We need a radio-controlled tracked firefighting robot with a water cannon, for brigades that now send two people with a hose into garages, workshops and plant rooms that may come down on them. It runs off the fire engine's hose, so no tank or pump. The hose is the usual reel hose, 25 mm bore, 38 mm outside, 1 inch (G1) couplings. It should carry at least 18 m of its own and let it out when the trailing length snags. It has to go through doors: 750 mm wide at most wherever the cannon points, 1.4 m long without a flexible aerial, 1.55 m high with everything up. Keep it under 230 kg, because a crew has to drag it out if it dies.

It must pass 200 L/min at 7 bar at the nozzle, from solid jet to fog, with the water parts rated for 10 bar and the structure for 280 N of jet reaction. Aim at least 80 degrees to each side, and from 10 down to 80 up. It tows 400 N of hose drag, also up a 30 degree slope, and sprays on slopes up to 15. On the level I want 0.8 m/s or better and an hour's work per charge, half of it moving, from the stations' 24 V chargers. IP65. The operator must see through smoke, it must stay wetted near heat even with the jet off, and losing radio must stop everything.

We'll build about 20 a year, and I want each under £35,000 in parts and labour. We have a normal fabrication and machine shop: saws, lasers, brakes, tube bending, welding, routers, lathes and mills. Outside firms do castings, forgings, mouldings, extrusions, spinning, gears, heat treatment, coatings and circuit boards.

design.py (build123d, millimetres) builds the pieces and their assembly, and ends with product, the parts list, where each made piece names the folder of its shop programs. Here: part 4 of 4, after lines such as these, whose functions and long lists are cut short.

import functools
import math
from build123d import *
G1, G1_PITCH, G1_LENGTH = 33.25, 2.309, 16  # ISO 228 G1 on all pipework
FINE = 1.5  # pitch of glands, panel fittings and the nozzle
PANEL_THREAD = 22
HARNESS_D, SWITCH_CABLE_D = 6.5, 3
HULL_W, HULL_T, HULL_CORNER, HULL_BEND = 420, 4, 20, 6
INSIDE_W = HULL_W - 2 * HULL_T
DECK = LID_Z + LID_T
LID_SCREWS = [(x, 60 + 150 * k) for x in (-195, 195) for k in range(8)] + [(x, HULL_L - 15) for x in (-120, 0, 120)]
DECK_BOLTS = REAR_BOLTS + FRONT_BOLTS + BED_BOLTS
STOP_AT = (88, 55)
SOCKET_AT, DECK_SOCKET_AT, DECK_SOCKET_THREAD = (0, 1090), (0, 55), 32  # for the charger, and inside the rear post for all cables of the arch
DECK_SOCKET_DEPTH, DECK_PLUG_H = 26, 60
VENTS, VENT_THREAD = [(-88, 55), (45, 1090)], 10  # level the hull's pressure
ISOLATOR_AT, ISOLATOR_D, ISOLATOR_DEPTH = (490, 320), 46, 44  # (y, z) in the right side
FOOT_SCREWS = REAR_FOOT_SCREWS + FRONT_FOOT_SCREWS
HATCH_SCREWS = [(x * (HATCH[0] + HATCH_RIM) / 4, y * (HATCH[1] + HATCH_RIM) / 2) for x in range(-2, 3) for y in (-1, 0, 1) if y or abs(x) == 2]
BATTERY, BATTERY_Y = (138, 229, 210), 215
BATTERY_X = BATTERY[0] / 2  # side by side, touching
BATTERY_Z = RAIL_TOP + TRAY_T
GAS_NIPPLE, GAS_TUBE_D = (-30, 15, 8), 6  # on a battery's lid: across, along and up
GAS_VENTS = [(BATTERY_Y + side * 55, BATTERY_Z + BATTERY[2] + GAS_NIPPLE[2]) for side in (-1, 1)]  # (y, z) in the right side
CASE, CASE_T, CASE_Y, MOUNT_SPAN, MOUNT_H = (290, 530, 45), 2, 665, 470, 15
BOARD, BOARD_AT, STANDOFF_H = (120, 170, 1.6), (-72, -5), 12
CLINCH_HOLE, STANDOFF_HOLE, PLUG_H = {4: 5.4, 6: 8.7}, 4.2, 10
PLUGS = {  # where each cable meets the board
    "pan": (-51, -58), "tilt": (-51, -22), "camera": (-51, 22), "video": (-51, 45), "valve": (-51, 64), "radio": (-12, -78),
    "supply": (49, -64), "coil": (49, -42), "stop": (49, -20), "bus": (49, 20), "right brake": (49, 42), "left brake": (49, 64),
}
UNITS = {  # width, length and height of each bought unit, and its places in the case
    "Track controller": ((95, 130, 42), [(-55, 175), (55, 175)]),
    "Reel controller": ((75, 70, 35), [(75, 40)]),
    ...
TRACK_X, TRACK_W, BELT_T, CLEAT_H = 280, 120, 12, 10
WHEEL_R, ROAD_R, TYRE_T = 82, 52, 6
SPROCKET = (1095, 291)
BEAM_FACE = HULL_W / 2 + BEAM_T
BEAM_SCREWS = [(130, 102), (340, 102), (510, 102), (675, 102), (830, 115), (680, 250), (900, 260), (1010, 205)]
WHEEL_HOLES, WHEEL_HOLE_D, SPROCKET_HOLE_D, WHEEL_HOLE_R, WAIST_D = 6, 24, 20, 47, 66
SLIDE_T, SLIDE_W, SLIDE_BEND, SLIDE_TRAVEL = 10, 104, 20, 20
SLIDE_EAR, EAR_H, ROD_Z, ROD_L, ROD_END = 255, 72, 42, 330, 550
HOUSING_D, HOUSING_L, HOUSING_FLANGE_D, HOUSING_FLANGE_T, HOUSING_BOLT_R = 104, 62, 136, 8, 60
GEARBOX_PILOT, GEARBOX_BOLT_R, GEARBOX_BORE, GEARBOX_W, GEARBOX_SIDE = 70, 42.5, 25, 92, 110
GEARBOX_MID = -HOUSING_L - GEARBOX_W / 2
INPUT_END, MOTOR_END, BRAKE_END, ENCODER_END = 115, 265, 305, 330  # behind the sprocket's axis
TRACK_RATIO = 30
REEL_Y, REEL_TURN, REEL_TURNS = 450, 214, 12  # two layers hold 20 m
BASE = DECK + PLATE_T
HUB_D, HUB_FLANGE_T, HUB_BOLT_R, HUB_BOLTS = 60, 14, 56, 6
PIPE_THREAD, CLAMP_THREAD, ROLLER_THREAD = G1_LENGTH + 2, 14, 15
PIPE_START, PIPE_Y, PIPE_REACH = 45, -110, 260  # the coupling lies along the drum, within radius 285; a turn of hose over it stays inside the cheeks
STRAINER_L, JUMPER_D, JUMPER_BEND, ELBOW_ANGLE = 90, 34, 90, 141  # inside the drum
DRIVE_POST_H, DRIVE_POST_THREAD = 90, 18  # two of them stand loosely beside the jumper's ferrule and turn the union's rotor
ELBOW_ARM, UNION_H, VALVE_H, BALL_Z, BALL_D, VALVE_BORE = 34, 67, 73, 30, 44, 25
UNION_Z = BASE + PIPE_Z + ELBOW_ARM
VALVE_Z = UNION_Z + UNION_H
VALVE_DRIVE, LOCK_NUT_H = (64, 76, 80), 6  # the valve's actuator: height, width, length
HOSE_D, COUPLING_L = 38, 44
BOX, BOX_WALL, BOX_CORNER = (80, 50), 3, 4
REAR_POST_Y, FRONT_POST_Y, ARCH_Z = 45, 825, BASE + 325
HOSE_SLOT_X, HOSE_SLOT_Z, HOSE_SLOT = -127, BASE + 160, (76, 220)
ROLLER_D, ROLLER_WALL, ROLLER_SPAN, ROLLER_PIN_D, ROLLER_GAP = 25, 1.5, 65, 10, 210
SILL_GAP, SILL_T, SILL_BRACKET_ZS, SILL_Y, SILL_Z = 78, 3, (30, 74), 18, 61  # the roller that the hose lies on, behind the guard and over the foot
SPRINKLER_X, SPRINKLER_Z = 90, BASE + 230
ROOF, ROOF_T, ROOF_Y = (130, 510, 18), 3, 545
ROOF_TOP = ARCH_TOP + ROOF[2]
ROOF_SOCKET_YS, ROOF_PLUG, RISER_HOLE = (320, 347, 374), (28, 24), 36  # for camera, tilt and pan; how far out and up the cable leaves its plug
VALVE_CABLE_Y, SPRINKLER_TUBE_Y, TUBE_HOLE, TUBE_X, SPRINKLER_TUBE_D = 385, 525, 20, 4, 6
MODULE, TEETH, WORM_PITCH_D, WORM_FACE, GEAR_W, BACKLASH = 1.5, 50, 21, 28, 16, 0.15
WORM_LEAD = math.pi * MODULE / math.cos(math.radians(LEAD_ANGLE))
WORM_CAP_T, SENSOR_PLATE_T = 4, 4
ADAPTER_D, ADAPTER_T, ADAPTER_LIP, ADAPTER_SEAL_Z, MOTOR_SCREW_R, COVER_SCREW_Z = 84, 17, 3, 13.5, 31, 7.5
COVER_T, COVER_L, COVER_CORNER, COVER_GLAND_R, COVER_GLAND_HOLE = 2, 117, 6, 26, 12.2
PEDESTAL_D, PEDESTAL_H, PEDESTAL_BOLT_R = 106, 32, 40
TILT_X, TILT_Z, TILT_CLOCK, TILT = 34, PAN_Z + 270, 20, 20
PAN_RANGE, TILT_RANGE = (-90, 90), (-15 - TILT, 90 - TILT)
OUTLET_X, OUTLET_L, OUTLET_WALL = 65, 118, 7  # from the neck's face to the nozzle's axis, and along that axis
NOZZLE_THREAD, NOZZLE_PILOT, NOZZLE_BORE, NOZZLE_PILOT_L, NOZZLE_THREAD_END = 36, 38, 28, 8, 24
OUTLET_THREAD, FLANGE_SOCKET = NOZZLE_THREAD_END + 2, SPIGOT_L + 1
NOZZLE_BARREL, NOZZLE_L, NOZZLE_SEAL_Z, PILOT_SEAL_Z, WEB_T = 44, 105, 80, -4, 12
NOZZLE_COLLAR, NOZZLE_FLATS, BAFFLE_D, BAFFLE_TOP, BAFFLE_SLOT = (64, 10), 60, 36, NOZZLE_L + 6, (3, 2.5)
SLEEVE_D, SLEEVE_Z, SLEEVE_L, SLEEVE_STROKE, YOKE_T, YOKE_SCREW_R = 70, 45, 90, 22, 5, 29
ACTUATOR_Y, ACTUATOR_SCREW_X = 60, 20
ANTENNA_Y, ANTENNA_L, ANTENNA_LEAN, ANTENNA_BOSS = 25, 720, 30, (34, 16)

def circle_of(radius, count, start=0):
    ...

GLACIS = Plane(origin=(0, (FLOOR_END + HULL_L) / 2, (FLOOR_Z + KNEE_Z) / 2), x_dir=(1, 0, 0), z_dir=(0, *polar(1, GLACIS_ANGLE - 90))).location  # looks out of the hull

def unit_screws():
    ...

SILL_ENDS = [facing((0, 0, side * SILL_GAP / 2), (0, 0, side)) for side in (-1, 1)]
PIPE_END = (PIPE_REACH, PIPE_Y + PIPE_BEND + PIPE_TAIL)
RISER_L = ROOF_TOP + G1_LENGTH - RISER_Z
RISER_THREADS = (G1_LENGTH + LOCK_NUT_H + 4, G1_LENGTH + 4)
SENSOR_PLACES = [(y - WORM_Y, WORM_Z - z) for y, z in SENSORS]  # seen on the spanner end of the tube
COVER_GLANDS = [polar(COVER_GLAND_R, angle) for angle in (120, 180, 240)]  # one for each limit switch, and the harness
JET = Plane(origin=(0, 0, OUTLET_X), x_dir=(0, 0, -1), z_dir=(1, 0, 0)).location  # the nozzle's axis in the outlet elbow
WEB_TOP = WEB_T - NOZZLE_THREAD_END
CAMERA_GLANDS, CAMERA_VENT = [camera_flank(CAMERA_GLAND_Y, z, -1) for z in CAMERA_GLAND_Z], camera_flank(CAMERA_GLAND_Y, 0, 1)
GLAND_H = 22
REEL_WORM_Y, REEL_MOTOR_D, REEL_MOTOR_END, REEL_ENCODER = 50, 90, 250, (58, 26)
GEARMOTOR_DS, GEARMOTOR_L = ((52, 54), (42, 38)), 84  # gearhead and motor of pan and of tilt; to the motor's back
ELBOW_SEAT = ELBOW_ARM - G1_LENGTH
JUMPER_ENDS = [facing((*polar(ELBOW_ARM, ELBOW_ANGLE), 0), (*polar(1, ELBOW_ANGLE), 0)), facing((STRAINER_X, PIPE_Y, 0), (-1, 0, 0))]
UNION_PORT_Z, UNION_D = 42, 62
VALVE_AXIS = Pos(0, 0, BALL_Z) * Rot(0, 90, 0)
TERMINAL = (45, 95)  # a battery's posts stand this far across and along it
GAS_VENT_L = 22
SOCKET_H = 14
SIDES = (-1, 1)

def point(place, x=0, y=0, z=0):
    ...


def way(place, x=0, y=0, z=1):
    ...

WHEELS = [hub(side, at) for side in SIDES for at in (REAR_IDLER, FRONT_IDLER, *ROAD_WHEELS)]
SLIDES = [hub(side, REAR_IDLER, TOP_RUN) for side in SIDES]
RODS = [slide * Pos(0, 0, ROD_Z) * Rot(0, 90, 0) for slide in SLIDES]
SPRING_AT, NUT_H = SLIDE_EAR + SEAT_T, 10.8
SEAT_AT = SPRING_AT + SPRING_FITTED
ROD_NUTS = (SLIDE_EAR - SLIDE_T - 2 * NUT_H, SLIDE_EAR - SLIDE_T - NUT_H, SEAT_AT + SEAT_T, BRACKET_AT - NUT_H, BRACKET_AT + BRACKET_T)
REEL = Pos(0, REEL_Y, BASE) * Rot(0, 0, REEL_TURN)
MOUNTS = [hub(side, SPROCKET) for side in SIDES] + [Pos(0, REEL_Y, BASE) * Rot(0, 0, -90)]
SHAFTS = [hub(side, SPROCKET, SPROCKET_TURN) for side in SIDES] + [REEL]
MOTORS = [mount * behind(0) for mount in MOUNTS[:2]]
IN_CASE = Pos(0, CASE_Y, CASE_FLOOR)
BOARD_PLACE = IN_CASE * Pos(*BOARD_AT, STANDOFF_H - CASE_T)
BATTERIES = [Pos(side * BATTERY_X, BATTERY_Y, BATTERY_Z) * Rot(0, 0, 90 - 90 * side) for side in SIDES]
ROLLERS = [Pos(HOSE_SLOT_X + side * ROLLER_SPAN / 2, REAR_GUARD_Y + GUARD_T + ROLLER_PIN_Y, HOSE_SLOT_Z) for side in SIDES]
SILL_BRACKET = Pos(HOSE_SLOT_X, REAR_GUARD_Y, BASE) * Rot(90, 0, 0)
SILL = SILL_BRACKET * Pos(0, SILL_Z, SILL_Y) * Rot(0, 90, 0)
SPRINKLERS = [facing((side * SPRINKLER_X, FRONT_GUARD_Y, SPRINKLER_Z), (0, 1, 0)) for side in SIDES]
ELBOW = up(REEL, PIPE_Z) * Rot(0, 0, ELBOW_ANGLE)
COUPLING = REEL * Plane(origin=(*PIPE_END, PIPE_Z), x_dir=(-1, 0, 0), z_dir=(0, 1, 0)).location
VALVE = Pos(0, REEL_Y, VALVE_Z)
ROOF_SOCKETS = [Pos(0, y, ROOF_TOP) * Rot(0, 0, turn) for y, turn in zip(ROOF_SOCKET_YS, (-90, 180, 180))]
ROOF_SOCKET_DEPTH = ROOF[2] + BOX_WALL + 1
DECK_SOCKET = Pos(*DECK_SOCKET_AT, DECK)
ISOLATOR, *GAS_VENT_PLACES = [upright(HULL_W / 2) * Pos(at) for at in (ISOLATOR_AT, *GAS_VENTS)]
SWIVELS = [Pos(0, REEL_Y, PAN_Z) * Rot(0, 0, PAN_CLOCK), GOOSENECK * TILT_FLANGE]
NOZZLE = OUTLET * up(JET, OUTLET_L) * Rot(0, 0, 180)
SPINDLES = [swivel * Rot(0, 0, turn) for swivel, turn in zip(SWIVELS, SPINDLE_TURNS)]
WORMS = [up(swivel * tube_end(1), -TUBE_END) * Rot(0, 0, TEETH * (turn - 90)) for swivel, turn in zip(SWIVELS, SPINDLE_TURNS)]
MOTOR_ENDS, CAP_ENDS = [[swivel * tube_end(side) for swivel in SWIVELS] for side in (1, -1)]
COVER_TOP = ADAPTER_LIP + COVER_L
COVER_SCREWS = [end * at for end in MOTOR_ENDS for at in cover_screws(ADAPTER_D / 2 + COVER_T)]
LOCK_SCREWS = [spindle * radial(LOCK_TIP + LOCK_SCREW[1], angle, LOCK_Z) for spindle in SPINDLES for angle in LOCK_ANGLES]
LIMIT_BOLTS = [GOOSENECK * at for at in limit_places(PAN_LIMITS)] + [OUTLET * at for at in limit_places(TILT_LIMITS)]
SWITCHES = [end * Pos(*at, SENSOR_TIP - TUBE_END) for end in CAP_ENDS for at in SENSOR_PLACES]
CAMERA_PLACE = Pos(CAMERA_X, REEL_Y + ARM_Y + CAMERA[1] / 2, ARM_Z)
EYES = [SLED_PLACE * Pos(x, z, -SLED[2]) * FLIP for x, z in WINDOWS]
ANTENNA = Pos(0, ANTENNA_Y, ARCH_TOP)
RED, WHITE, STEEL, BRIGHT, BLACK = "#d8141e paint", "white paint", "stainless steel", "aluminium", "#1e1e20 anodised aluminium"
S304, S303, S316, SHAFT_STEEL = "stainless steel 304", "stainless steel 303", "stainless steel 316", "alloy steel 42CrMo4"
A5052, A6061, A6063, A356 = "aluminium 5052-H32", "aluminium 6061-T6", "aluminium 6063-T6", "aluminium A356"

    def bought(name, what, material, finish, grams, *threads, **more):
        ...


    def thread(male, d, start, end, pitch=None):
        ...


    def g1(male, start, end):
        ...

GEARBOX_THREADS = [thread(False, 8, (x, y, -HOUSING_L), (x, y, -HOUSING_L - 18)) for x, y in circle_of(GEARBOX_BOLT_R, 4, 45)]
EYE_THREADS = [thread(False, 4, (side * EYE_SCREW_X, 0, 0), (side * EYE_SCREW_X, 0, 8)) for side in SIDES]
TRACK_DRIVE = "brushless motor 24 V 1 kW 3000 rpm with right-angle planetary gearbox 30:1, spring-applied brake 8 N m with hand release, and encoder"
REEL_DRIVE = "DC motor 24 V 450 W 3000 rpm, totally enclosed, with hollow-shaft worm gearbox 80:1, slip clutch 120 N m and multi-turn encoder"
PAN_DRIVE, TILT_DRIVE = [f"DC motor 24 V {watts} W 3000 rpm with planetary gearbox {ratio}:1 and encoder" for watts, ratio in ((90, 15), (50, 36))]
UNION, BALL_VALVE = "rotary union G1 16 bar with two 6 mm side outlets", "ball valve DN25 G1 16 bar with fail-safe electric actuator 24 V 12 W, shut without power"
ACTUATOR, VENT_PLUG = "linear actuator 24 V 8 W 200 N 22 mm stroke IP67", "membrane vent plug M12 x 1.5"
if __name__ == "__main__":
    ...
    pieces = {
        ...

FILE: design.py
        **bought("Hub key", "parallel key DIN 6885 A 8 x 7 x 40", "steel C45", "steel", 17),
        **bought("Gearbox key", "parallel key DIN 6885 A 8 x 7 x 50", "steel C45", "steel", 21),
        **bought("Gear key", "parallel key DIN 6885 A 6 x 6 x 14", S316, STEEL, 4),
        **bought("Hub cap", "push-in sealing cap 42", "rubber NBR", "black rubber", 10),
        **bought("Deck socket", "bulkhead socket M32 x 1.5, 35 poles of 5 A and coax, IP67", "PA6-GF30 V0", "black plastic", 45, *[thread(True, DECK_SOCKET_THREAD, *z, FINE) for z in ((0, -14), (4, SOCKET_H))]),
        **bought("Deck plug", "cable plug M32 x 1.5, 35 poles of 5 A and coax, IP67", "PA6-GF30 V0", "black plastic", 60, thread(False, DECK_SOCKET_THREAD, 4, SOCKET_H, FINE)),
        **bought("Deck socket nut", "gland lock nut M32 x 1.5", "PA6", "black plastic", 5, thread(False, DECK_SOCKET_THREAD, 0, 6, FINE)),
        **bought("Roof socket", "bulkhead socket M16, 12 poles, IP67", "brass C360", "chrome", 22, thread(True, 16, 0, -ROOF[2], FINE), thread(True, 16, 4, SOCKET_H, 0.75)),
        **bought("Roof plug", "angled cable plug M16, 12 poles, IP67", "PA6-GF30 V0", "black plastic", 25, thread(False, 16, 4, SOCKET_H, 0.75)),
        **bought("Beam grommet", "cable grommet 20 for 6.5 mm cable", "rubber EPDM", "black rubber", 4),
        **bought("Tube grommet", "two-way grommet 20 for 6 mm tube", "rubber EPDM", "black rubber", 4),
        **bought("Rubber mount", "rubber bobbin mount 20 x 15 M6 male and female", "rubber NR", "black rubber", 16, thread(True, 6, 0, -7), thread(False, 6, MOUNT_H, MOUNT_H - 9)),
        **bought("Panel nut", "panel lock nut M22 x 1.5", "PA6", "black plastic", 3, thread(False, PANEL_THREAD, 0, 6, FINE)),
        **bought("Sprinkler nut", "lock nut M16 x 1.5", S304, STEEL, 8, thread(False, 16, 0, 5, FINE)),
        **bought("Gland nut", "gland lock nut M12 x 1.5", "PA6", "black plastic", 1, thread(False, 12, 0, 5, FINE)),
        **bought("Vent nut", "gland lock nut M12 x 1.5", "PA6", "black plastic", 1, thread(False, 12, 0, 5, FINE)),
        **bought("Deck vent", VENT_PLUG, "PA6", "black plastic", 3, thread(True, 12, 0, -VENT_THREAD, FINE)),
        **bought("Camera vent", VENT_PLUG, "PA6", "black plastic", 3, thread(True, 12, 0, -VENT_THREAD, FINE)),
        **bought("Battery vent", "bulkhead vent M12 x 1.5 with flame arrestor, for 6 mm tube", "PA6", "black plastic", 5, thread(True, 12, 0, -VENT_THREAD - 2, FINE)),
        **bought("Track", "endless rubber track 120 wide, 53 links of 50.3, aramid cords, flame-retardant", "rubber CR", "black rubber", 6800),
        **bought("Track gearbox", TRACK_DRIVE, "aluminium A380", "grey paint", 3600, *GEARBOX_THREADS),
        **bought("Track output", TRACK_DRIVE, SHAFT_STEEL, "steel", 500),
        **bought("Track motor", TRACK_DRIVE, A6063, "black paint", 3100),
        **bought("Track rotor", TRACK_DRIVE, "steel C45", "steel", 1400),
        **bought("Track brake", TRACK_DRIVE, "steel C45", "zinc steel", 1200),
        **bought("Track encoder", TRACK_DRIVE, "PA6-GF30", "black plastic", 100),
        **bought("Reel gearmotor", REEL_DRIVE, "aluminium A380", "grey paint", 5600, *GEARBOX_THREADS),
        **bought("Reel encoder", REEL_DRIVE, "PA6-GF30", "black plastic", 120),
        **bought("Reel output", REEL_DRIVE, SHAFT_STEEL, "steel", 500),
        **bought("Pan gearmotor", PAN_DRIVE, "steel C45", "zinc steel", 900),
        **bought("Pan gearmotor shaft", PAN_DRIVE, SHAFT_STEEL, "steel", 25),
        **bought("Tilt gearmotor", TILT_DRIVE, "steel C45", "zinc steel", 520),
        **bought("Tilt gearmotor shaft", TILT_DRIVE, SHAFT_STEEL, "steel", 25),
        **bought("Actuator", ACTUATOR, A6063, BLACK, 130, *[thread(False, 4, (side * ACTUATOR_SCREW_X, 0, 0), (side * ACTUATOR_SCREW_X, 0, -8)) for side in SIDES]),
        **bought("Actuator rod", ACTUATOR, S304, STEEL, 35, thread(False, 6, SLEEVE_Z - YOKE_T, SLEEVE_Z - YOKE_T - 14)),
        **bought("Limit switch", "inductive proximity switch M8 x 1, range 4 mm, 24 V IP67", S304, STEEL, 15, thread(True, 8, 0, 44, 1)),
        **bought("Elbow", "pipe elbow G1 female", S316, STEEL, 260, g1(False, ELBOW_ARM, ELBOW_SEAT - 3), g1(False, (ELBOW_ARM, 0, 0), (ELBOW_SEAT - 3, 0, 0))),
        **bought("Jumper hose", "braided hose DN25 16 bar with wire helix, least bend radius 75, 510 long, with two G1 male swivel ends", "rubber EPDM", STEEL, 720, *[g1(True, point(at), point(at, z=-G1_LENGTH)) for at in JUMPER_ENDS]),
        **bought("Strainer", "Y-strainer G1 16 bar with a 0.8 mm screen", S316, STEEL, 520, g1(False, 0, G1_LENGTH + 3), g1(False, STRAINER_L, STRAINER_L - G1_LENGTH - 3)),
        **bought("Drive post", "hexagon spacer bolt M8 x 90", S304, STEEL, 100, thread(True, 8, 0, -DRIVE_POST_THREAD)),
        **bought("Riser nut", "sealing lock nut G1", S316, STEEL, 30, g1(False, 0, LOCK_NUT_H)),
        **bought("Hose coupling", "hose coupling G1 for 25 mm reel hose", S316, STEEL, 380, g1(False, -G1_LENGTH, 3)),
        **bought("Union rotor", UNION, S316, STEEL, 210, g1(True, 0, -G1_LENGTH)),
        **bought("Union housing", UNION, S316, STEEL, 750, g1(False, UNION_H, UNION_H - G1_LENGTH - 3)),
        **bought("Valve body", BALL_VALVE, S316, "#2f5f9f paint", 1250, g1(True, 0, -G1_LENGTH), g1(False, VALVE_H, VALVE_H - G1_LENGTH - 3)),
        **bought("Valve ball", BALL_VALVE, S316, "chrome", 220),
        **bought("Sprinkler", "bulkhead full-cone spray nozzle M16 x 1.5 for 6 mm tube", S316, STEEL, 55, thread(True, 16, 0, -14, FINE)),
        **bought("Battery", "sealed lead battery 12 V 55 Ah with central degassing", "ABS", "dark grey plastic", 16500),
        **bought("Track controller", "brushless motor controller 24 V 60 A, 120 A peak, CAN", A6063, BLACK, 620),
        **bought("Reel controller", "DC motor controller 24 V 25 A, 50 A peak, CAN", A6063, BLACK, 260),
        **bought("Converter", "DC converter 24 V to 12 V 5 A", "aluminium A380", BRIGHT, 200),
        **bought("Video transmitter", "video transmitter 12 V 6 W with two inputs and diplexer", A6063, BRIGHT, 110),
        **bought("Receiver", "radio control receiver 12 V 1 W with two stop relays 24 V 10 A", A6063, "#2f5f9f paint", 110),
        **bought("Inclinometer", "two-axis inclinometer 24 V 1 W, CAN", A6063, BLACK, 60),
        **bought("Contactor", "DC contactor 24 V 200 A", "PBT-GF30 V0", "black plastic", 380),
        **bought("Fuse holder", "fuse holder with bolted fuse 150 A, minus bar and self-resetting breakers 10 to 30 A", "PBT-GF30 V0", "black plastic", 120),
        **bought("Stop button", "emergency stop button 22 mm, two break contacts 24 V 10 A, IP67", "PA6-GF30 V0", "#b01018 plastic", 50, thread(True, PANEL_THREAD, 0, -14, FINE)),
        **bought("Isolator", "battery isolator switch 24 V 200 A IP67", "PA6-GF30 V0", "black plastic", 150, thread(True, PANEL_THREAD, -HULL_T, 14, FINE)),
        **bought("Charging socket", "capped charging socket 24 V 15 A IP67", "PA6-GF30 V0", "black plastic", 40, thread(True, PANEL_THREAD, 0, -14, FINE)),
        **bought("Antenna", f"whip antenna {ANTENNA_L} mm on a spring base M16 x 1", "stainless spring steel 301", STEEL, 260, thread(True, 16, 0, -ANTENNA_BOSS[1], 1)),
        **bought("Thermal camera", "thermal camera 12 V 2 W", A6061, BLACK, 210, *EYE_THREADS),
        **bought("Colour camera", "colour video camera 12 V 2 W", A6061, BLACK, 110, *EYE_THREADS),
        **bought("Lamp", "LED spot lamp 12 V 5 W", "aluminium A380", BRIGHT, 130, *EYE_THREADS),
        **bought("Germanium pane", "germanium window 40 x 3", "germanium", "dark grey", 20),
        **bought("Glass pane", "borosilicate window 40 x 3", "glass", "clear", 9),
    }

    # Threads that made pieces give to pipework, glands and each other
    for name, threads in {
        "Reel pipe": [g1(True, (PIPE_START, PIPE_Y, 0), (PIPE_START + PIPE_THREAD, PIPE_Y, 0)), g1(True, (*PIPE_END, 0), (PIPE_REACH, PIPE_END[1] - PIPE_THREAD, 0))],
        "Riser": [g1(True, 0, RISER_THREADS[0]), g1(True, RISER_L, RISER_L - RISER_THREADS[1])],
        "Pedestal": [g1(False, 0, PEDESTAL_H - FLANGE_SOCKET)],
        "Outlet elbow": [thread(False, NOZZLE_THREAD, *[point(JET, z=OUTLET_L - z) for z in (NOZZLE_PILOT_L, OUTLET_THREAD)], FINE)],
        "Nozzle body": [thread(True, NOZZLE_THREAD, -NOZZLE_THREAD_END, -NOZZLE_PILOT_L - 3, FINE), thread(False, 8, -NOZZLE_THREAD_END, WEB_TOP)],
        "Sensor plate": [thread(False, 8, (x, y, 0), (x, y, SENSOR_PLATE_T), 1) for x, y in SENSOR_PLACES],
        "Antenna boss": [thread(False, 16, 0, ANTENNA_BOSS[1], 1)],
        "Baffle": [thread(True, 8, -NOZZLE_THREAD_END, WEB_TOP - 2.5)],
    }.items():
        pieces[name]["threads"] = threads

    def kit(k, counts):
        """The k-th set of copies, where each set has so many of each name."""
        return [f"{name}-{k * count + n + 1}" for name, count in counts.items() for n in range(count)]

    def copies(name, count=1, k=0):
        return kit(k, {name: count})

    def one(*names):
        return [f"{name}-1" for name in names]

    def join(how, pieces, *hosts):
        return [[piece, host, how] for piece in pieces for host in hosts]

    def hinge(name, on, place, axis=None, **more):
        return {"name": name, "type": "hinge", "on": on, "moves": name, "at": point(place), "axis": axis or way(place), **more}

    def put(names, toward, travel):
        return {"put": names, "from": toward, "travel": travel}

    def along(place, travel, *lots):
        """One step for each lot of copies, along the place's axis; a negative travel comes from behind it."""
        return [put(lot, way(place, z=math.copysign(1, travel)), abs(travel)) for lot in lots]

    def each(names, places, travel):
        return [put([name], way(at), travel) for name, at in zip(names, places)]

    def group(name, first, *steps):
        return {"group": name, "steps": [{"put": first}, *steps]}

    def bearing(kind, n):
        return kit(n, {f"{kind} bearing inner ring": 1, f"{kind} bearing outer ring": 1})

    ABOVE, AHEAD, RIGHT = Location(), Rot(-90, 0, 0), Rot(0, 90, 0)
    HANDS, AXES = ("left", "right"), ("pan", "tilt")
    bodies, joins, joints, stops, couples, springs = {"hull": ["Hull belly-1"]}, [], [], [], [], []

    # Every screw goes in with medium threadlocker, which also shuts the threads that lead into hull and camera, and every G1 with thread sealant.
    # Side beams, shaft housings, seal carriers, worm caps and motor adapters are bedded in flange sealant. These films are neither pieces nor joins here

    # Hull, batteries and electronics
    walls, nut_rings = one("Hull side", "Right hull side", "Hull rear"), copies("Nut ring", 3)
    joins += [[rim, wall, "weld"] for rim, wall in zip(nut_rings, walls[:2])] + join("weld", copies("Tow eye", 2), "Hull belly-1") + join("weld", copies("Tow eye", 2, 1), "Hull rear-1")
    joins += join("weld", [*walls, *copies("Floor rail", 4), "Hatch frame-1"], "Hull belly-1") + join("weld", walls[:2], "Hull rear-1") + join("weld", walls + ["Hull belly-1"], "Deck frame-1")
    joins += join("press", copies("Clinch nut", len(unit_screws())) + copies("Standoff", 6), "Electronics case-1")
    units = copies("Track controller", 2) + one(*list(UNITS)[1:])
    order = [{"put": ["Hull belly-1"]}, *along(ABOVE, 300, copies("Floor rail", 4), ["Hatch frame-1"]), *along(RIGHT, -20, walls[:1]), *along(RIGHT, 20, walls[1:2]),
             *along(AHEAD, -60, walls[2:]), *along(ABOVE, 140, nut_rings[:2], ["Deck frame-1"]), *along(AHEAD, 20, copies("Tow eye", 2)), *along(AHEAD, -20, copies("Tow eye", 2, 1))]
    for k, (side, hand) in enumerate(zip(SIDES, HANDS)):
        beam, axles = f"{hand.title()} side beam-1", copies("Stub axle", 5, k)
        joins += join("press", axles, beam)
        order += [group(f"{hand} beam", [beam], *along(MOUNTS[k], -120, axles)), *along(MOUNTS[k], 20, [f"@{hand} beam"]),
                  {"put": copies("Beam screw", len(BEAM_SCREWS), k), "path": [[-side * 80, 0, 0], [0, -30, 0], [0, 0, 300]]}]
    order += [group("electronics", ["Electronics case-1"], *along(ABOVE, -20, copies("Clinch nut", len(unit_screws())), copies("Standoff", 6)),
                    *along(ABOVE, 70, units, copies("Unit screw", len(unit_screws())), ["Control board-1"], copies("Board screw", 6))),
              *along(ABOVE, 300, copies("Rubber mount", 4), ["@electronics"], copies("Case screw", 4), ["Battery tray-1"], ["Battery-1"], ["Battery-2"],
                     copies("Battery strap", 2), copies("Strap screw", 4)),
              {"put": ["Isolator-1"], "path": [[-80, 0, 0], [0, 0, 100]]}, *along(RIGHT, 30, ["Panel nut-3"], copies("Battery vent", 2)), {"put": copies("Vent nut", 2, 1), "path": [[-40, 0, 0], [0, 0, 100]]}]

    # The three shaft housings
    TURNS_WITH_SHAFT = {"Drive shaft": 1, "Shaft bearing inner ring": 2, "Seal sleeve": 1, "Hub key": 1, "Gearbox key": 1, "End washer": 1, "End bolt": 1}
    for k, at in enumerate(SHAFTS):
        joins += join("press", copies("Shaft bearing inner ring", 2, k), f"Drive shaft-{k + 1}")
        joins += join("press", kit(k, {"Shaft bearing outer ring": 2, "Lip seal": 1}), f"Shaft housing-{k + 1}")
        order += [group(f"shaft {k + 1}", copies("Drive shaft", 1, k), *along(at, -120, bearing("Shaft", 2 * k)), *along(at, 100, bearing("Shaft", 2 * k + 1))),
                  group(f"housing {k + 1}", copies("Shaft housing", 1, k), *along(at, -140, [f"@shaft {k + 1}"], copies("Housing circlip", 1, k)),
                        *along(at, 80, copies("Lip seal", 1, k), copies("Seal sleeve", 1, k)), put(kit(k, {"Hub key": 1, "Gearbox key": 1}), way(at, 1, 0, 0), 60))]

    # Track drives and running gear
    for k, (side, hand) in enumerate(zip(SIDES, HANDS)):
        at, slide_at, rod_at, track, slider = MOUNTS[k], SLIDES[k], RODS[k], f"{hand} track", f"{hand} slide"
        sprocket, nuts = kit(k, {"Sprocket hub": 1, "Sprocket": 1, "Sprocket flange": 1, "Sprocket screw": WHEEL_HOLES}), copies("Rod nut", len(ROD_NUTS), k)
        seats = copies("Spring seat", 2, k)
        drive = kit(k, dict.fromkeys(("Track gearbox", "Track output", "Track motor", "Track rotor", "Track brake", "Track encoder"), 1))
        bodies |= {track: [*sprocket, drive[1], *kit(k, TURNS_WITH_SHAFT)], f"{hand} rotor": [drive[3]],
                   slider: kit(k, {"Tension slide": 1, "Idler axle": 1, "Idler spacer": 1}) + seats[:1] + kit(6 * k, {"Wheel bearing inner ring": 2, "Bearing spacer": 1, "Axle washer": 1, "Axle nut": 1})}
        joins += join("press", copies("Idler axle", 1, k), f"Tension slide-{k + 1}")
        joints += [hinge(track, "hull", at, [-1, 0, 0]), hinge(f"{hand} rotor", "hull", MOTORS[k]),
                   {"name": slider, "type": "slide", "on": "hull", "moves": slider, "at": point(slide_at), "axis": way(rod_at), "range": [0, SLIDE_TRAVEL]}]
        stops += [{"joint": slider, "at": 0, "between": [f"Tension slide-{k + 1}", nuts[1]]}, {"joint": slider, "at": SLIDE_TRAVEL, "between": [f"Tension slide-{k + 1}", f"Guide bush-{2 * k + 1}"]}]
        springs += [{"copy": f"Tension spring-{k + 1}", "from": [slider, point(rod_at, z=SPRING_AT)], "to": ["hull", point(rod_at, z=SEAT_AT)]}]
        couples += [{"follows": f"{hand} rotor", "drive": track, "ratio": TRACK_RATIO, "between": [drive[3], drive[1]], "unit": True}]
        order += [*along(at, 170, [f"@housing {k + 1}"], copies("Housing screw", 4, k)), {"put": drive, "path": [[-side * GEARBOX_W, 0, 0], [0, -20, 0], [0, 0, 140]]},
                  *along(at, 100, copies("Gearbox screw", 4, k)),
                  group(f"{hand} rod", copies("Tension rod", 1, k), *along(rod_at, -30, nuts[1:2], nuts[:1])),
                  group(f"{hand} tensioner", copies("Tension slide", 1, k), *along(rod_at, -ROD_L, [f"@{hand} rod"]), *along(at, -120, copies("Idler axle", 1, k)),
                        *along(rod_at, ROD_L, seats[:1], copies("Tension spring", 1, k), seats[1:], nuts[2:3], nuts[3:4], copies("Tension bracket", 1, k), nuts[4:])),
                  *along(at, 120, [f"@{hand} tensioner"], copies("Guide bush", 2, k), kit(k, {"Guide screw": 2, "Bracket screw": 2}), kit(k, {"Idler spacer": 1, "Axle spacer": 5}))]
        for n, place in enumerate(("rear idler", "front idler", *[f"road wheel {m}" for m in range(1, 5)])):
            name, w, kind, m = f"{hand} {place}", 6 * k + n, "Idler" if n < 2 else "Road", 2 * k + n if n < 2 else 4 * k + n - 2
            wheel, tyres, races = f"{kind} wheel-{m + 1}", copies(f"{kind} tyre", 2, m), copies("Wheel bearing outer ring", 2, w)
            bodies[name] = [wheel, *tyres, *races, *kit(w, {"Wheel circlip": 1, "Wheel seal": 1, "Hub cap": 1})]
            joins += join("glue", tyres, wheel) + join("press", races + kit(w, {"Wheel seal": 1, "Hub cap": 1}), wheel)
            joints += [hinge(name, "hull" if n else slider, WHEELS[w], [-1, 0, 0])]
            couples += [{"follows": name, "drive": track, "between": [tyres[0], sprocket[0]], "belt": f"Track-{k + 1}"}]
            order += [group(name, [wheel], *along(at, -40, tyres[:1], copies("Wheel seal", 1, w)),
                            *along(at, 80, tyres[1:], bearing("Wheel", 2 * w), copies("Bearing spacer", 1, w), bearing("Wheel", 2 * w + 1), copies("Wheel circlip", 1, w))),
                      *along(at, 110, [f"@{name}"])]
        order += [*along(at, 40, copies("Axle washer", 6, k), copies("Axle nut", 6, k), copies("Hub cap", 6, k)),
                  group(f"{hand} sprocket", sprocket[:1], *along(at, 60, sprocket[1:2], sprocket[2:3], sprocket[3:])),
                  *along(at, 70, [f"@{hand} sprocket"], copies("End washer", 1, k), copies("End bolt", 1, k)),
                  {"put": copies("Track", 1, k), "in_place": "wound"}]  # the endless belt goes on over the slackened idler and runs round, but is drawn still on the hull

    # Lid, reel and pipework. The batteries are charged in place. For overhaul the lid is hoisted by the arch, with reel, pipes and monitor on it,
    # and its leads are long enough to be unplugged under it; an angled key reaches the lid screws under the reel.
    drum, saddles = one("Bottom cheek", "Drum", "Top cheek"), copies("Pipe saddle", 2)
    pipework = one("Reel pipe", "Strainer", "Jumper hose", "Elbow", "Hose coupling", "Union rotor") + kit(0, {"Pipe cap": 2, "Clamp screw": 4, "Drive post": 2})
    bodies |= {"reel": [*drum, *saddles, *pipework, *one("Reel hub", "Reel output"), *copies("Cheek screw", HUB_BOLTS - 2), *kit(2, TURNS_WITH_SHAFT)], "valve": ["Valve ball-1"]}
    joins += join("weld", ["Drum-1", *saddles], "Bottom cheek-1") + join("weld", ["Top cheek-1"], "Drum-1") + join("clamp", saddles + copies("Pipe cap", 2), "Reel pipe-1")
    joins += join("press", copies("Lid nut", len(FOOT_SCREWS)), "Deck lid-1") + join("glue", ["Reel bed-1"], "Deck lid-1")
    joints += [hinge("reel", "hull", REEL, range=[-360 * REEL_TURNS, 0]), hinge("valve", "hull", VALVE * VALVE_AXIS, range=[0, 90])]
    pipe_at = REEL * RIGHT
    order += [group("lid", ["Deck lid-1"], *along(ABOVE, -60, copies("Lid nut", len(FOOT_SCREWS)), nut_rings[2:]),
                    *along(ABOVE, 60, one("Stop button", "Charging socket", "Deck socket") + copies("Deck vent", 2)),
                    *along(ABOVE, -60, kit(0, {"Panel nut": 2, "Vent nut": 2, "Deck socket nut": 1})), *along(ABOVE, 180, ["Reel bed-1"], ["@housing 3"], copies("Reel housing screw", 4)),
                    *along(ABOVE, -100, one("Reel gearmotor", "Reel output", "Reel encoder")), *along(ABOVE, 100, copies("Gearbox screw", 4, 2))),
              *along(ABOVE, 190, ["Deck gasket-1"], kit(0, {"Lid washer": len(LID_SCREWS), "Deck washer": len(DECK_BOLTS)}), ["@lid"], copies("Lid screw", len(LID_SCREWS)) + copies("Deck bolt", 4, 2)),
              *along(GLACIS, 30, ["Hatch gasket-1"], copies("Hatch washer", len(HATCH_SCREWS)), ["Hatch cover-1"], copies("Hatch screw", len(HATCH_SCREWS))),
              group("drum", drum[:1], *along(ABOVE, 240, saddles, drum[1:2], drum[2:]), *along(ABOVE, -40, ["Reel hub-1"]), *along(ABOVE, 250, copies("Cheek screw", HUB_BOLTS - 2))),
              *along(ABOVE, 250, ["@drum"], ["End washer-3"], ["End bolt-3"]), *along(pipe_at, 280, ["Reel pipe-1"]),
              {"put": ["Strainer-1"], "path": [way(pipe_at, z=-20), [0, 0, 200]]},  # the loose pipe lifts in its slot, so that the strainer's leg swings past the cheek
              *along(ABOVE, 200, copies("Pipe cap", 2), copies("Clamp screw", 4)),
              group("jumper", ["Jumper hose-1"], put(["Elbow-1"], way(ELBOW, -1, 0, 0), 30)),
              {"put": ["@jumper"], "path": [way(pipe_at, z=-17), [0, 0, 60], way(pipe_at, z=30), [0, 0, 140]]},
              *along(ABOVE, 200, copies("Drive post", 2), one("Union rotor", "Union housing"), one("Valve body", "Valve ball"), ["Riser nut-1"], ["Deck plug-1"]),
              {"put": ["Hose coupling-1"], "path": [way(COUPLING, z=20), way(pipe_at, z=120)]}]

    # Arch with its guards and guide rollers
    gussets, bars = copies("Gusset", 4), copies("Roller bar", 2)
    for k, end in enumerate(("Rear", "Front")):
        foot, post, guard = one(f"{end} foot", f"{end} post", f"{end} guard")
        joins += join("weld", [post], foot, "Arch beam-1") + join("weld", [guard], foot) + join("weld", gussets[2 * k:2 * k + 2], foot, guard) + join("weld", [guard], post)
    for k, (roller, tube, at) in enumerate(zip(("left roller", "right roller", "sill roller"), [*copies("Guide roller", 2), "Sill roller-1"], [*ROLLERS, SILL])):
        bushes = copies("Roller bush", 2, k)
        bodies[roller] = [tube, *bushes]
        joins += join("glue", bushes, tube)
        joints += [hinge(roller, "hull", at)]
        order += [group(roller, [tube], *along(at, -30, bushes[:1]), *along(at, 30, bushes[1:]))]
    joins += join("weld", one("Roof pad", "Roof plate", "Antenna boss", "Torque fork"), "Arch beam-1") + join("press", one("Beam grommet", "Tube grommet"), "Arch beam-1")

    order += [group("hose guide", bars[:1], *along(ABOVE, 240, copies("Roller pin", 2), ["@left roller"], ["@right roller"], bars[1:])),
              group("sill axle", ["Sill pin-1"], *along(SILL, 90, ["@sill roller"])),
              group("sill", ["Sill bracket-1"], *along(AHEAD, -40, ["@sill axle"]), *each(copies("Sill screw", 2), [SILL * at for at in SILL_ENDS], 20)),
              group("arch", ["Arch beam-1"], *along(ABOVE, -60, one("Rear post", "Front post")), *along(ABOVE, -330, ["Rear guard-1"]), *along(AHEAD, 70, ["Front guard-1"]),
                    *along(ABOVE, -20, one("Rear foot", "Front foot")), *along(AHEAD, -90, gussets[:2]), *along(AHEAD, 90, gussets[2:]),
                    *along(ABOVE, 30, one("Roof pad", "Antenna boss"), ["Roof plate-1"], copies("Roof socket", 3), copies("Roof plug", 3)), *along(RIGHT, 90, ["Torque fork-1"]),
                    *along(AHEAD, 90, copies("Sprinkler", 2)), {"put": copies("Sprinkler nut", 2), "path": [[0, -70, 0], [0, 0, 160]]},
                    *along(ABOVE, -20, one("Beam grommet", "Tube grommet")), {"put": ["@hose guide"], "path": [[0, 120, 0], [-200, 0, 0]]}, *along(AHEAD, -100, ["@sill"], copies("Roller screw", 4))),
              *along(ABOVE, 400, ["@arch"], kit(0, {"Deck bolt": 8, "Foot screw": len(FOOT_SCREWS)})),
              group("pedestal", ["Pedestal-1"], *along(ABOVE, -30, ["Riser-1"])), *along(ABOVE, 140, ["@pedestal"], copies("Pedestal screw", 4))]

    # Pan and tilt
    ON_SPINDLE = {"Swivel spindle": 1, "Swivel bearing inner ring": 2, "Gear spacer": 1, "Worm wheel": 1, "Gear key": 1, "Nose seal": 1, "Lock screw": 3, "Limit bolt": 2}
    ON_HOUSING = {"Swivel housing": 1, "Swivel screw": 4, "Swivel bearing outer ring": 2, "Water seal": 2, "Worm bearing outer ring": 2, "Worm cap": 1, "Sensor plate": 1,
                  "Worm cap screw": 4, "Limit switch": 2, "Switch nut": 2, "Motor adapter": 1, "Adapter screw": 4, "Cover seal": 1, "Gearmotor screw": 4, "Motor cover": 1,
                  "Cover screw": 4, "Switch gland": 2, "Cover gland": 1, "Gland nut": 3, "Wave spring": 1, "Worm shim": 1}
    for k, (axis, on, casting) in enumerate(zip(AXES, ("hull", "pan"), one("Gooseneck", "Outlet elbow"))):
        at, motor_end, cap_end, seals = SWIVELS[k], MOTOR_ENDS[k], CAP_ENDS[k], copies("Spigot seal", 2, k)
        carrier, gearmotor, tang = one(*[f"{axis.title()} {name}" for name in ("seal carrier", "gearmotor", "gearmotor shaft")])
        bodies[on] += [carrier, seals[0], gearmotor, *kit(k, ON_HOUSING)]
        bodies |= {axis: [casting, *seals[1:], *kit(k, ON_SPINDLE)], f"{axis} worm": [tang, *kit(k, {"Worm": 1, "Worm bearing inner ring": 2, "Worm seal": 1})]}
        joins += join("press", copies("Swivel bearing inner ring", 2, k), f"Swivel spindle-{k + 1}") + join("press", copies("Worm bearing inner ring", 2, k), f"Worm-{k + 1}")
        joints += [hinge(axis, on, at, way(at, z=-SIDES[k]), range=list((PAN_RANGE, TILT_RANGE)[k])), hinge(f"{axis} worm", on, WORMS[k])]
        couples += [{"follows": f"{axis} worm", "drive": axis, "ratio": -SIDES[k] * TEETH, "between": kit(k, {"Worm": 1, "Worm wheel": 1})}]
        order += [group(f"{axis} spindle", copies("Swivel spindle", 1, k), put(copies("Gear key", 1, k), way(SPINDLES[k], 1, 0, 0), 20),
                        *along(at, -70, copies("Worm wheel", 1, k), copies("Gear spacer", 1, k), bearing("Swivel", 2 * k)), *along(at, 60, bearing("Swivel", 2 * k + 1), seals[1:], copies("Nose seal", 1, k))),
                  group(f"{axis} cover", copies("Motor cover", 1, k), *along(motor_end, 20, kit(k, {"Switch gland": 2, "Cover gland": 1})), *along(motor_end, -130, copies("Gland nut", 3, k))),
                  group(f"{axis} swivel", [carrier], *along(at, -20, seals[:1]), *along(at, 120, copies("Water seal", 2, k), copies("Wave spring", 1, k), [f"@{axis} spindle"], copies("Swivel housing", 1, k)),
                        {**put(copies("Worm", 1, k), way(motor_end), 160), "lead": WORM_LEAD, "at": point(motor_end)},
                        *along(cap_end, 50, bearing("Worm", 2 * k), *[copies(name, ON_HOUSING.get(name, 1), k) for name in ("Worm seal", "Worm shim", "Worm cap", "Sensor plate", "Worm cap screw", "Limit switch", "Switch nut")]),
                        *along(motor_end, 130, bearing("Worm", 2 * k + 1), copies("Motor adapter", 1, k), copies("Adapter screw", 4, k), copies("Cover seal", 1, k), [gearmotor, tang],
                               copies("Gearmotor screw", 4, k), [f"@{axis} cover"]),
                        *each(copies("Cover screw", 4, k), COVER_SCREWS[4 * k:], 15)),
                  group(f"{axis} casting", [casting], *each(copies("Limit bolt", 2, k), LIMIT_BOLTS[2 * k:], 15)),
                  *along(at, 100, [f"@{axis} swivel"], copies("Swivel screw", 4, k), [f"@{axis} casting"]), *each(copies("Lock screw", 3, k), LOCK_SCREWS[3 * k:], 120)]

    # Nozzle
    bodies["tilt"] += one("Nozzle body", "Baffle", "Nozzle seal", "Sleeve seal", "Actuator bracket", "Actuator") + copies("Actuator screw", 2)
    bodies["pattern"] = one("Pattern sleeve", "Sleeve yoke", "Actuator rod", "Rod screw") + copies("Yoke screw", 4)
    joints += [{"name": "pattern", "type": "slide", "on": "tilt", "moves": "pattern", "at": point(NOZZLE, z=SLEEVE_Z), "axis": way(NOZZLE), "range": [-SLEEVE_STROKE, 0]}]
    order += [group("nozzle", ["Nozzle body-1"], *along(NOZZLE, 130, ["Baffle-1"], ["Sleeve seal-1"]), *along(NOZZLE, -40, ["Actuator bracket-1"], ["Nozzle seal-1"])),
              group("sleeve", ["Pattern sleeve-1"], *along(NOZZLE, -20, ["Sleeve yoke-1"], copies("Yoke screw", 4))),
              *along(NOZZLE, 40, ["@nozzle"]), *along(NOZZLE, -130, one("Actuator", "Actuator rod")), *along(NOZZLE, 110, copies("Actuator screw", 2), ["@sleeve"], ["Rod screw-1"])]

    # Camera and antenna
    eyes, bezels, panes, caps = one("Thermal camera", "Colour camera", "Lamp"), copies("Window bezel", 3), ["Germanium pane-1", *copies("Glass pane", 2)], copies("Camera cap", 2)
    bodies["pan"] += eyes + bezels + panes + caps + one("Camera arm", "Camera shell", "Camera sled", "Camera vent")
    bodies["pan"] += kit(0, {"Arm bolt": 2, "Camera gasket": 2, "Camera tie": 4, "Camera cap washer": 8, "Camera cap screw": 8, "Camera screw": 2, "Screw seal": 2, "Eye screw": 6, "Camera gland": 2})
    joins += join("glue", bezels, "Camera shell-1") + [[pane, bezel, "glue"] for pane, bezel in zip(panes, bezels)]
    order += [group("camera floor", caps[:1], *along(ABOVE, 20, ["Camera gasket-1"], copies("Camera tie", 4)), *along(ABOVE, -30, copies("Camera cap washer", 4), copies("Camera cap screw", 4))),
              group("sled", ["Camera sled-1"], *along(AHEAD, 20, eyes), *along(AHEAD, -20, copies("Eye screw", 6), copies("Screw seal", 2))),
              group("camera", ["Camera shell-1"], *along(ABOVE, 190, ["@sled"]), *along(AHEAD, 20, bezels, panes), *along(AHEAD, -40, ["Camera arm-1"], copies("Camera screw", 2)),
                    *along(RIGHT, -20, copies("Camera gland", 2)), *along(RIGHT, 20, ["Camera vent-1"]), *along(ABOVE, -190, ["@camera floor"]),
                    *along(ABOVE, 30, ["Camera gasket-2"], caps[1:], copies("Camera cap washer", 4, 1), copies("Camera cap screw", 4, 1))),
              *along(ABOVE, 200, ["@camera"], ["Antenna-1"]), *along(AHEAD, -50, copies("Arm bolt", 2))]

    # Cables and hoses

    def cable(d, finish, *route):
        """Straight runs between rounded corners. The hull carries the corners, until the route names another body."""
        body, corners, through = "hull", [], []
        for item in route:
            if isinstance(item, str):
                body = item
            else:
                corners.append((body, Vector(*item)))
        for k, (body, at) in enumerate(corners):
            legs = [(corners[k + step][1] - at, step) for step in (-1, 1) if 0 <= k + step < len(corners)]
            reach = min(6 * d, *[0.48 * leg.length for leg, _ in legs]) if len(legs) == 2 else 0
            through += [[body, point(Pos(at + leg.normalized() * reach)), point(Pos(leg.normalized() * step))] for leg, step in legs]
        return {"d": d, "finish": finish, "through": through}

    def terminal(name, x, y, rise, k=0):
        """A terminal on top of a unit, and a corner above it."""
        (_, _, height), places = UNITS[name]
        return [point(IN_CASE * Pos(places[k]), x, y, height + z) for z in (0, rise)]

    def plug(name, rise):
        return [point(BOARD_PLACE, *PLUGS[name], BOARD[2] + z) for z in (PLUG_H, rise)]

    def lead(d, finish, start, end, *between):
        return cable(d, finish, *start, *between, *end[::-1])

    WAYS = circle_of(9.5, 5, 90)  # where five cables meet the deck socket and its plug
    HARNESS_ZS, BEAM_ZS = (246, 262, 254, 238, 230), (705, 697, 600, 689, 681)  # how high they run in the hull and in the arch

    def to_the_deck(k):
        """Loose along the hull's left side, and up into the deck socket."""
        (x, y), low = WAYS[k], HARNESS_ZS[k]
        return [(-165, 470, low), (-165, DECK_SOCKET_AT[1] + y, low), point(DECK_SOCKET, x, y, low - DECK), point(DECK_SOCKET, x, y, -DECK_SOCKET_DEPTH)]

    def up_the_post(k, y):
        """From the deck plug up the rear post, and along the beam to y."""
        start, high = point(DECK_SOCKET, *WAYS[k], DECK_PLUG_H), BEAM_ZS[k]
        return [start, (*start[:2], high), (start[0], y - 42, high), (0, y, high)]

    def from_the_roof(k, run):
        return [point(ROOF_SOCKETS[k], ROOF_PLUG[0] + x, 0, ROOF_PLUG[1]) for x in (0, run)]

    def into_cover(k, n, d):
        """Through a gland of a motor cover, to the motor's terminals."""
        x, y = COVER_GLANDS[n]
        route = [point(MOTOR_ENDS[k], x, y, z) for z in (COVER_TOP + GLAND_H + 7 * d, ADAPTER_T + GEARMOTOR_L)]
        share = (GEARMOTOR_DS[k][1] + d) / 2 / COVER_GLAND_R
        return route + [point(MOTOR_ENDS[k], share * x, share * y, 70)] * (share < 1)

    PLUS, MINUS, GREY = "red rubber", "black rubber", "dark grey rubber"
    (post_x, post_y), post_z = (BATTERY_X + TERMINAL[0], TERMINAL[1]), BATTERY_Z + BATTERY[2] + 6
    front_post, rear_post = BATTERY_Y + post_y + 9, BATTERY_Y - post_y
    motor_x, motor_z, reel_motor_z = BEAM_FACE + GEARBOX_MID, SPROCKET[1], BASE + GEARBOX_MID
    stud_x, studs = INSIDE_W / 2 - ISOLATOR_DEPTH + 11, [(ISOLATOR_AT[0] + side * ISOLATOR_D / 2, ISOLATOR_AT[1]) for side in SIDES]
    harness_x = COVER_GLANDS[2][0]
    cables = [
        # Power
        cable(11, MINUS, (9 - post_x, rear_post, post_z), (post_x - 9, rear_post, post_z)),
        cable(11, PLUS, (post_x, front_post, post_z), (post_x, 355, post_z), (stud_x, 425, ISOLATOR_AT[1]), (stud_x, *studs[0])),
        lead(11, PLUS, [(stud_x, *studs[1]), (stud_x, 590, ISOLATOR_AT[1])], terminal("Fuse holder", -10, 17, 62), (stud_x, 590, 205)),
        lead(11, PLUS, terminal("Fuse holder", -10, -17, 62), terminal("Contactor", 14, -12, 45)),
        lead(11, PLUS, terminal("Contactor", 14, 12, 70), terminal("Track controller", 30, -45, 50, 1), (125, 650, 230)),
        lead(11, PLUS, terminal("Track controller", -20, -45, 65, 1), terminal("Track controller", 20, -45, 65)),
        lead(11, MINUS, [(-post_x, front_post, post_z), (-post_x, 400, post_z)], terminal("Track controller", -30, -45, 65), (-185, 470, 300), (-185, 660, 280), (-85, 700, 218)),
        lead(11, MINUS, terminal("Track controller", -10, -22, 70), terminal("Track controller", 10, -22, 70, 1)),
        lead(7, MINUS, [(*SOCKET_AT, DECK - 34), (*SOCKET_AT, 240)], terminal("Fuse holder", -18, 0, 50), (0, 740, 240), (-10, 690, 193)),
        lead(6, PLUS, terminal("Contactor", -14, -12, 30), terminal("Fuse holder", 14, -17, 45)),
        lead(6, PLUS, terminal("Contactor", 0, 12, 25), terminal("Fuse holder", 3, -8, 52)),
        lead(6, MINUS, terminal("Track controller", 35, -25, 35), terminal("Fuse holder", -10, 0, 60), (-5, 720, 185)),
        lead(6, MINUS, terminal("Fuse holder", 5, 17, 40), plug("supply", 61)),
        lead(5, MINUS, terminal("Fuse holder", 14, 17, 35), terminal("Converter", -20, -8, 35)),
        lead(5, MINUS, terminal("Fuse holder", 5, 7, 45), terminal("Inclinometer", 10, -10, 50)),
        lead(8, MINUS, terminal("Fuse holder", 14, 0, 50), terminal("Reel controller", -20, -15, 50)),
        lead(4, MINUS, terminal("Converter", -20, 8, 28), terminal("Receiver", 10, 15, 36)),
        lead(4, MINUS, terminal("Receiver", -10, 15, 28), terminal("Video transmitter", 10, 15, 28)),
        lead(8, MINUS, terminal("Reel controller", 20, -15, 50), [(REEL_WORM_Y + REEL_MOTOR_D / 2 + x, REEL_Y + 180, reel_motor_z) for x in (0, 50)],
             (185, 690, 196), (185, 750, 290), (145, 720, reel_motor_z)),
        # Stop circuit and signals
        lead(6, GREY, plug("stop", 50), terminal("Receiver", 10, 4, 35), (-45, 595, 180)),
        lead(6, GREY, terminal("Receiver", 10, -5, 42), [(*STOP_AT, z) for z in (DECK - 48, 275)], (-28, 385, 177), (160, 385, 177), (160, 385, 275), (160, 80, 275)),
        lead(4, GREY, plug("coil", 88), terminal("Contactor", -14, 12, 22)),
        lead(4, GREY, plug("radio", 40), terminal("Receiver", 0, 5, 30)),
        lead(4, GREY, plug("bus", 50), terminal("Inclinometer", 0, 8, 40)),
        lead(4, GREY, terminal("Inclinometer", 0, -8, 40), terminal("Reel controller", -20, 15, 27)),
        lead(4, GREY, terminal("Reel controller", 0, 15, 35), terminal("Track controller", 5, -45, 28, 1)),
        lead(4, GREY, terminal("Track controller", -35, 0, 28, 1), terminal("Track controller", 35, 0, 28)),
        lead(4, GREY, terminal("Reel controller", 20, 15, 40), [(-REEL_ENCODER[0] / 2 - x, REEL_Y, BASE - HOUSING_L - GEARBOX_W - 13) for x in (0, 45)], (-75, 740, 205)),
        lead(3, MINUS, terminal("Receiver", -10, -15, 22), terminal("Video transmitter", 10, -15, 22)),
        lead(4, GREY, terminal("Video transmitter", -10, 15, 36), plug("video", 48), (-95, 620, 171)),
        # From the case to the deck socket
        cable(5, MINUS, *terminal("Video transmitter", -10, -15, 119), *to_the_deck(2)),
        *[cable(HARNESS_D, MINUS, *plug(name, HARNESS_ZS[k] - BOARD_PLACE.position.Z - BOARD[2]), *to_the_deck(k)) for name, k in (("camera", 0), ("tilt", 1), ("pan", 3), ("valve", 4))],
        # From the deck plug through the arch
        cable(5, MINUS, *up_the_post(2, 0)[:2], *[point(ANTENNA, z=-z) for z in (60, 0)]),
        cable(HARNESS_D, MINUS, *up_the_post(4, VALVE_CABLE_Y), (0, VALVE_CABLE_Y, VALVE_Z + BALL_Z), *[(86, REEL_Y - VALVE_DRIVE[1] / 2 - y, VALVE_Z + BALL_Z) for y in (34, 0)]),
        *[cable(HARNESS_D, MINUS, *up_the_post(k, y), (0, y, ROOF_TOP - ROOF_SOCKET_DEPTH)) for k, y in zip((0, 1, 3), ROOF_SOCKET_YS)],
        # Monitor
        cable(HARNESS_D, MINUS, *from_the_roof(2, 45), point(MOTOR_ENDS[0], 62, -30, -20), point(MOTOR_ENDS[0], 40, -66, 60), point(MOTOR_ENDS[0], harness_x, -70, 187), *into_cover(0, 2, HARNESS_D)),
        cable(HARNESS_D, MINUS, *from_the_roof(1, 42), (-70, 300, 850), (-55, 290, 960),
              "pan", (20, 395, 930), (85, 420, 925), (70, 500, 940), point(MOTOR_ENDS[1], 20, -66, 60), point(MOTOR_ENDS[1], harness_x, -70, 187), *into_cover(1, 2, HARNESS_D)),
        cable(HARNESS_D, MINUS, *from_the_roof(0, 42), (0, 270, 965),
              "pan", (35, 385, 950), (135, 410, 960), (135, 495, 975), (95, 505, 1000), *[point(CAMERA_PLACE * CAMERA_GLANDS[0], z=z) for z in (55, -31)]),
        cable(HARNESS_D, MINUS, "pan", point(EYES[0], -28, 20, 50), *[point(CAMERA_PLACE * CAMERA_GLANDS[1], z=z) for z in (-30, 55)], (35, 490, 1124), (0, 420, 1124), (-10, 335, 1100),
              "tilt", point(NOZZLE, -35, ACTUATOR_Y, -205), *[point(NOZZLE, 0, ACTUATOR_Y, z) for z in (-150, -72)]),
        cable(3, GREY, "pan", point(EYES[1], 0, -21, 30), point(EYES[1], 0, -65, 30), point(EYES[0], -28, 11, 30)),
        cable(3, GREY, "pan", point(EYES[1], 21, 0, 30), point(EYES[2], -22, 0, 30)),
        # Fire hose, from the reel out between the rollers, over the sill roller and down to the ground
        {"d": HOSE_D, "finish": "#d8283c rubber", "through": [
            ["reel", point(COUPLING, z=COUPLING_L), way(COUPLING)], ["hull", [HOSE_SLOT_X, 118, 466], [0, -1, -0.03]], ["hull", point(SILL_BRACKET, 0, SILL_Z + (ROLLER_D + HOSE_D) / 2 + 1, SILL_Y), [0, -1, -0.2]],
            ["hull", [-148, -90, 372], [-0.2, -1, -1]], ["hull", [-195, -220, 170], [-0.2, -0.35, -1]], ["hull", [-260, -360, HOSE_D / 2], [-0.4, -1, 0]], ["hull", [-340, -560, HOSE_D / 2], [-0.4, -1, 0]]]},
    ]
    for k, (side, hand) in enumerate(zip(SIDES, HANDS)):
        def under_motor(s, depth, rise):
            return [(side * motor_x, SPROCKET[0] - s, motor_z - depth - z) for z in (0, rise)]

        tube_x, tube_y, port_z = side * TUBE_X, FRONT_POST_Y + BOX[0] / 2 + 19, UNION_Z + UNION_PORT_Z
        nipple = point(BATTERIES[k], *GAS_NIPPLE[:2], BATTERY[2] + GAS_NIPPLE[2])
        cables += [
            lead(12, MINUS, terminal("Track controller", 0, 40, 45, k), under_motor(INPUT_END + 15, GEARBOX_SIDE / 2, 42)),
            lead(5, GREY, terminal("Track controller", side * 25, 10, 40, k), under_motor(BRAKE_END + 18, 29, 72)),
            lead(5, GREY, plug(f"{hand} brake", 55), under_motor(MOTOR_END + 6, 51, 62), (side * 70, 755, 178), (side * 112, 770, 178)),
            cable(GAS_TUBE_D, "clear", nipple, (nipple[0], *GAS_VENTS[k]), point(GAS_VENT_PLACES[k], z=-GAS_VENT_L)),  # leads a battery's hydrogen out of the hull
            cable(SPRINKLER_TUBE_D, "blue plastic", (side * 9, REEL_Y + UNION_D / 2 + 20, port_z), (tube_x, SPRINKLER_TUBE_Y + 10, port_z), (tube_x, SPRINKLER_TUBE_Y, port_z + 80), (tube_x, SPRINKLER_TUBE_Y, ARCH_Z),
                  (tube_x, FRONT_POST_Y, ARCH_Z), (tube_x, FRONT_POST_Y, SPRINKLER_Z), (tube_x, tube_y, SPRINKLER_Z), (side * SPRINKLER_X, tube_y, SPRINKLER_Z), point(SPRINKLERS[k], z=-26)),
        ]
        for n, switch in enumerate(SWITCHES[2 * k:2 * k + 2]):
            shift = -2 * SIDES[n]
            cables += [cable(SWITCH_CABLE_D, GREY, ("hull", "pan")[k], point(switch, z=50), point(switch, z=70), point(CAP_ENDS[k], shift, -48, 45), point(MOTOR_ENDS[k], shift, 48, 0),
                             point(MOTOR_ENDS[k], COVER_GLANDS[n][0], 48, 163), *into_cover(k, n, SWITCH_CABLE_D))]

    def driven(distance):
        return {"roll": distance, **{f"{hand} track": round(math.degrees(distance / (WHEEL_R + BELT_T / 2))) for hand in HANDS}}

    product = {
        "name": "Tracked firefighting robot with hose reel and water monitor",
        "yearly": 20,
        "pieces": pieces,
        "bodies": bodies,
        "joins": joins,
        "joints": joints,
        "stops": stops,
        "couples": couples,
        "springs": springs,
        "drives": [
            *[{"joint": f"{hand} track", "by": kit(k, {"Track motor": 1, "Track rotor": 1}), "rated": 75, "peak": 180, "speed": 600, "brake": True} for k, hand in enumerate(HANDS)],
            {"joint": "reel", "by": one("Reel gearmotor", "Reel output"), "rated": 60, "peak": 120, "speed": 225},
            {"joint": "valve", "by": one("Valve body", "Valve ball"), "rated": 10, "peak": 15, "speed": 15},
            {"joint": "pan", "by": one("Pan gearmotor", "Pan gearmotor shaft"), "rated": 50, "peak": 65, "speed": 24},
            {"joint": "tilt", "by": one("Tilt gearmotor", "Tilt gearmotor shaft"), "rated": 40, "peak": 55, "speed": 10},
            {"joint": "pattern", "by": one("Actuator", "Actuator rod"), "rated": 200, "peak": 250, "speed": 6},
        ],
        "tools": [{"on": "Nozzle body-1", "at": point(NOZZLE, z=NOZZLE_L), "payload_kg": 0.6}],
        "rolls": {"along": [0, 1, 0], "wheels": []},  # it runs on its two tracks and steers by them; no wheel touches the floor
        # 24 V battery, 150 A: two batteries in series, isolator, main fuse, contactor, both track controllers (60 A each) and, by a 30 A breaker, the reel controller.
        # 24 V control, 10 A: from the main fuse by a breaker to the inclinometer and the control board, whose bridges work pan (6.5 A peak), tilt (1.6 A) and pattern (1 A), and a switch the valve.
        # The minus bar on the fuse holder takes the return of board, inclinometer, converter, reel controller and charging socket.
        # 12 V: from the converter to receiver and transmitter; from the board (1 A) through the camera harness to both cameras and the lamp. 5 V, 0.5 A: on the board.
        # The camera harness also carries the pattern actuator's leads and two screened pictures, which cross the board to the transmitter's plug.
        # Track and reel motors and their encoders: a cable each from their controllers. CAN links the board, the inclinometer and the three controllers.
        # Pan and tilt: one harness each for motor, encoder and two limit switches. All harnesses part at the deck socket, and those of the monitor again on the roof.
        # Stop: two circuits, each through a relay of the receiver and a contact of the button, and through no processor. One feeds the coils of contactor and brakes,
        # the other the monitor's bridges and the valve, which shuts by itself. The relays drop on the remote stop and when the radio is lost.
        # The reel's encoder paces it to the tracks and halts them a turn before the hose ends. On more than 15 degrees of slope the valve stays shut, so that recoil can't tip the robot.
        "cables": cables,
        "order": order,
        "show": [
            {"move": {**driven(600), "valve": 90, "tilt": -TILT}, "seconds": 1.5},
            {"move": {"pan": 50, "tilt": 25, "valve": 0}, "seconds": 1.2},
            {"move": {"pan": -50, "pattern": -SLEEVE_STROKE}, "seconds": 1.6},
            {"move": {"pan": 0, "tilt": 0, "pattern": 0}, "seconds": 1},
            {"move": {**driven(400), "reel": -40}, "seconds": 1},
        ],
        "carries": [{"on": ["Hose coupling-1"], "newtons": 400, "way": way(COUPLING)}, {"on": ["Nozzle body-1"], "newtons": 280, "way": way(NOZZLE, z=-1)}],
        "spec": {
            "grams": 180000,
            "size": [2 * TRACK_X + TRACK_W, None, None],
            "volts": 24,
            "watts": 2600,
            "ip": 65,
            "mates": [["Riser-1", "G1"], ["Reel pipe-1", "G1"]],
            "loads": [{"in": name, "bar": 10} for name in one("Reel pipe", "Riser", "Gooseneck", "Outlet elbow", "Nozzle body")],
            "flows": [{"of": "water", "bar": 10, "in": point(COUPLING, z=COUPLING_L - 4), "out": point(NOZZLE, x=20, z=BAFFLE_TOP + 5), "open": {"valve": 0}, "shut": {"valve": 90}, "bore": 0.8}],
        },
    }
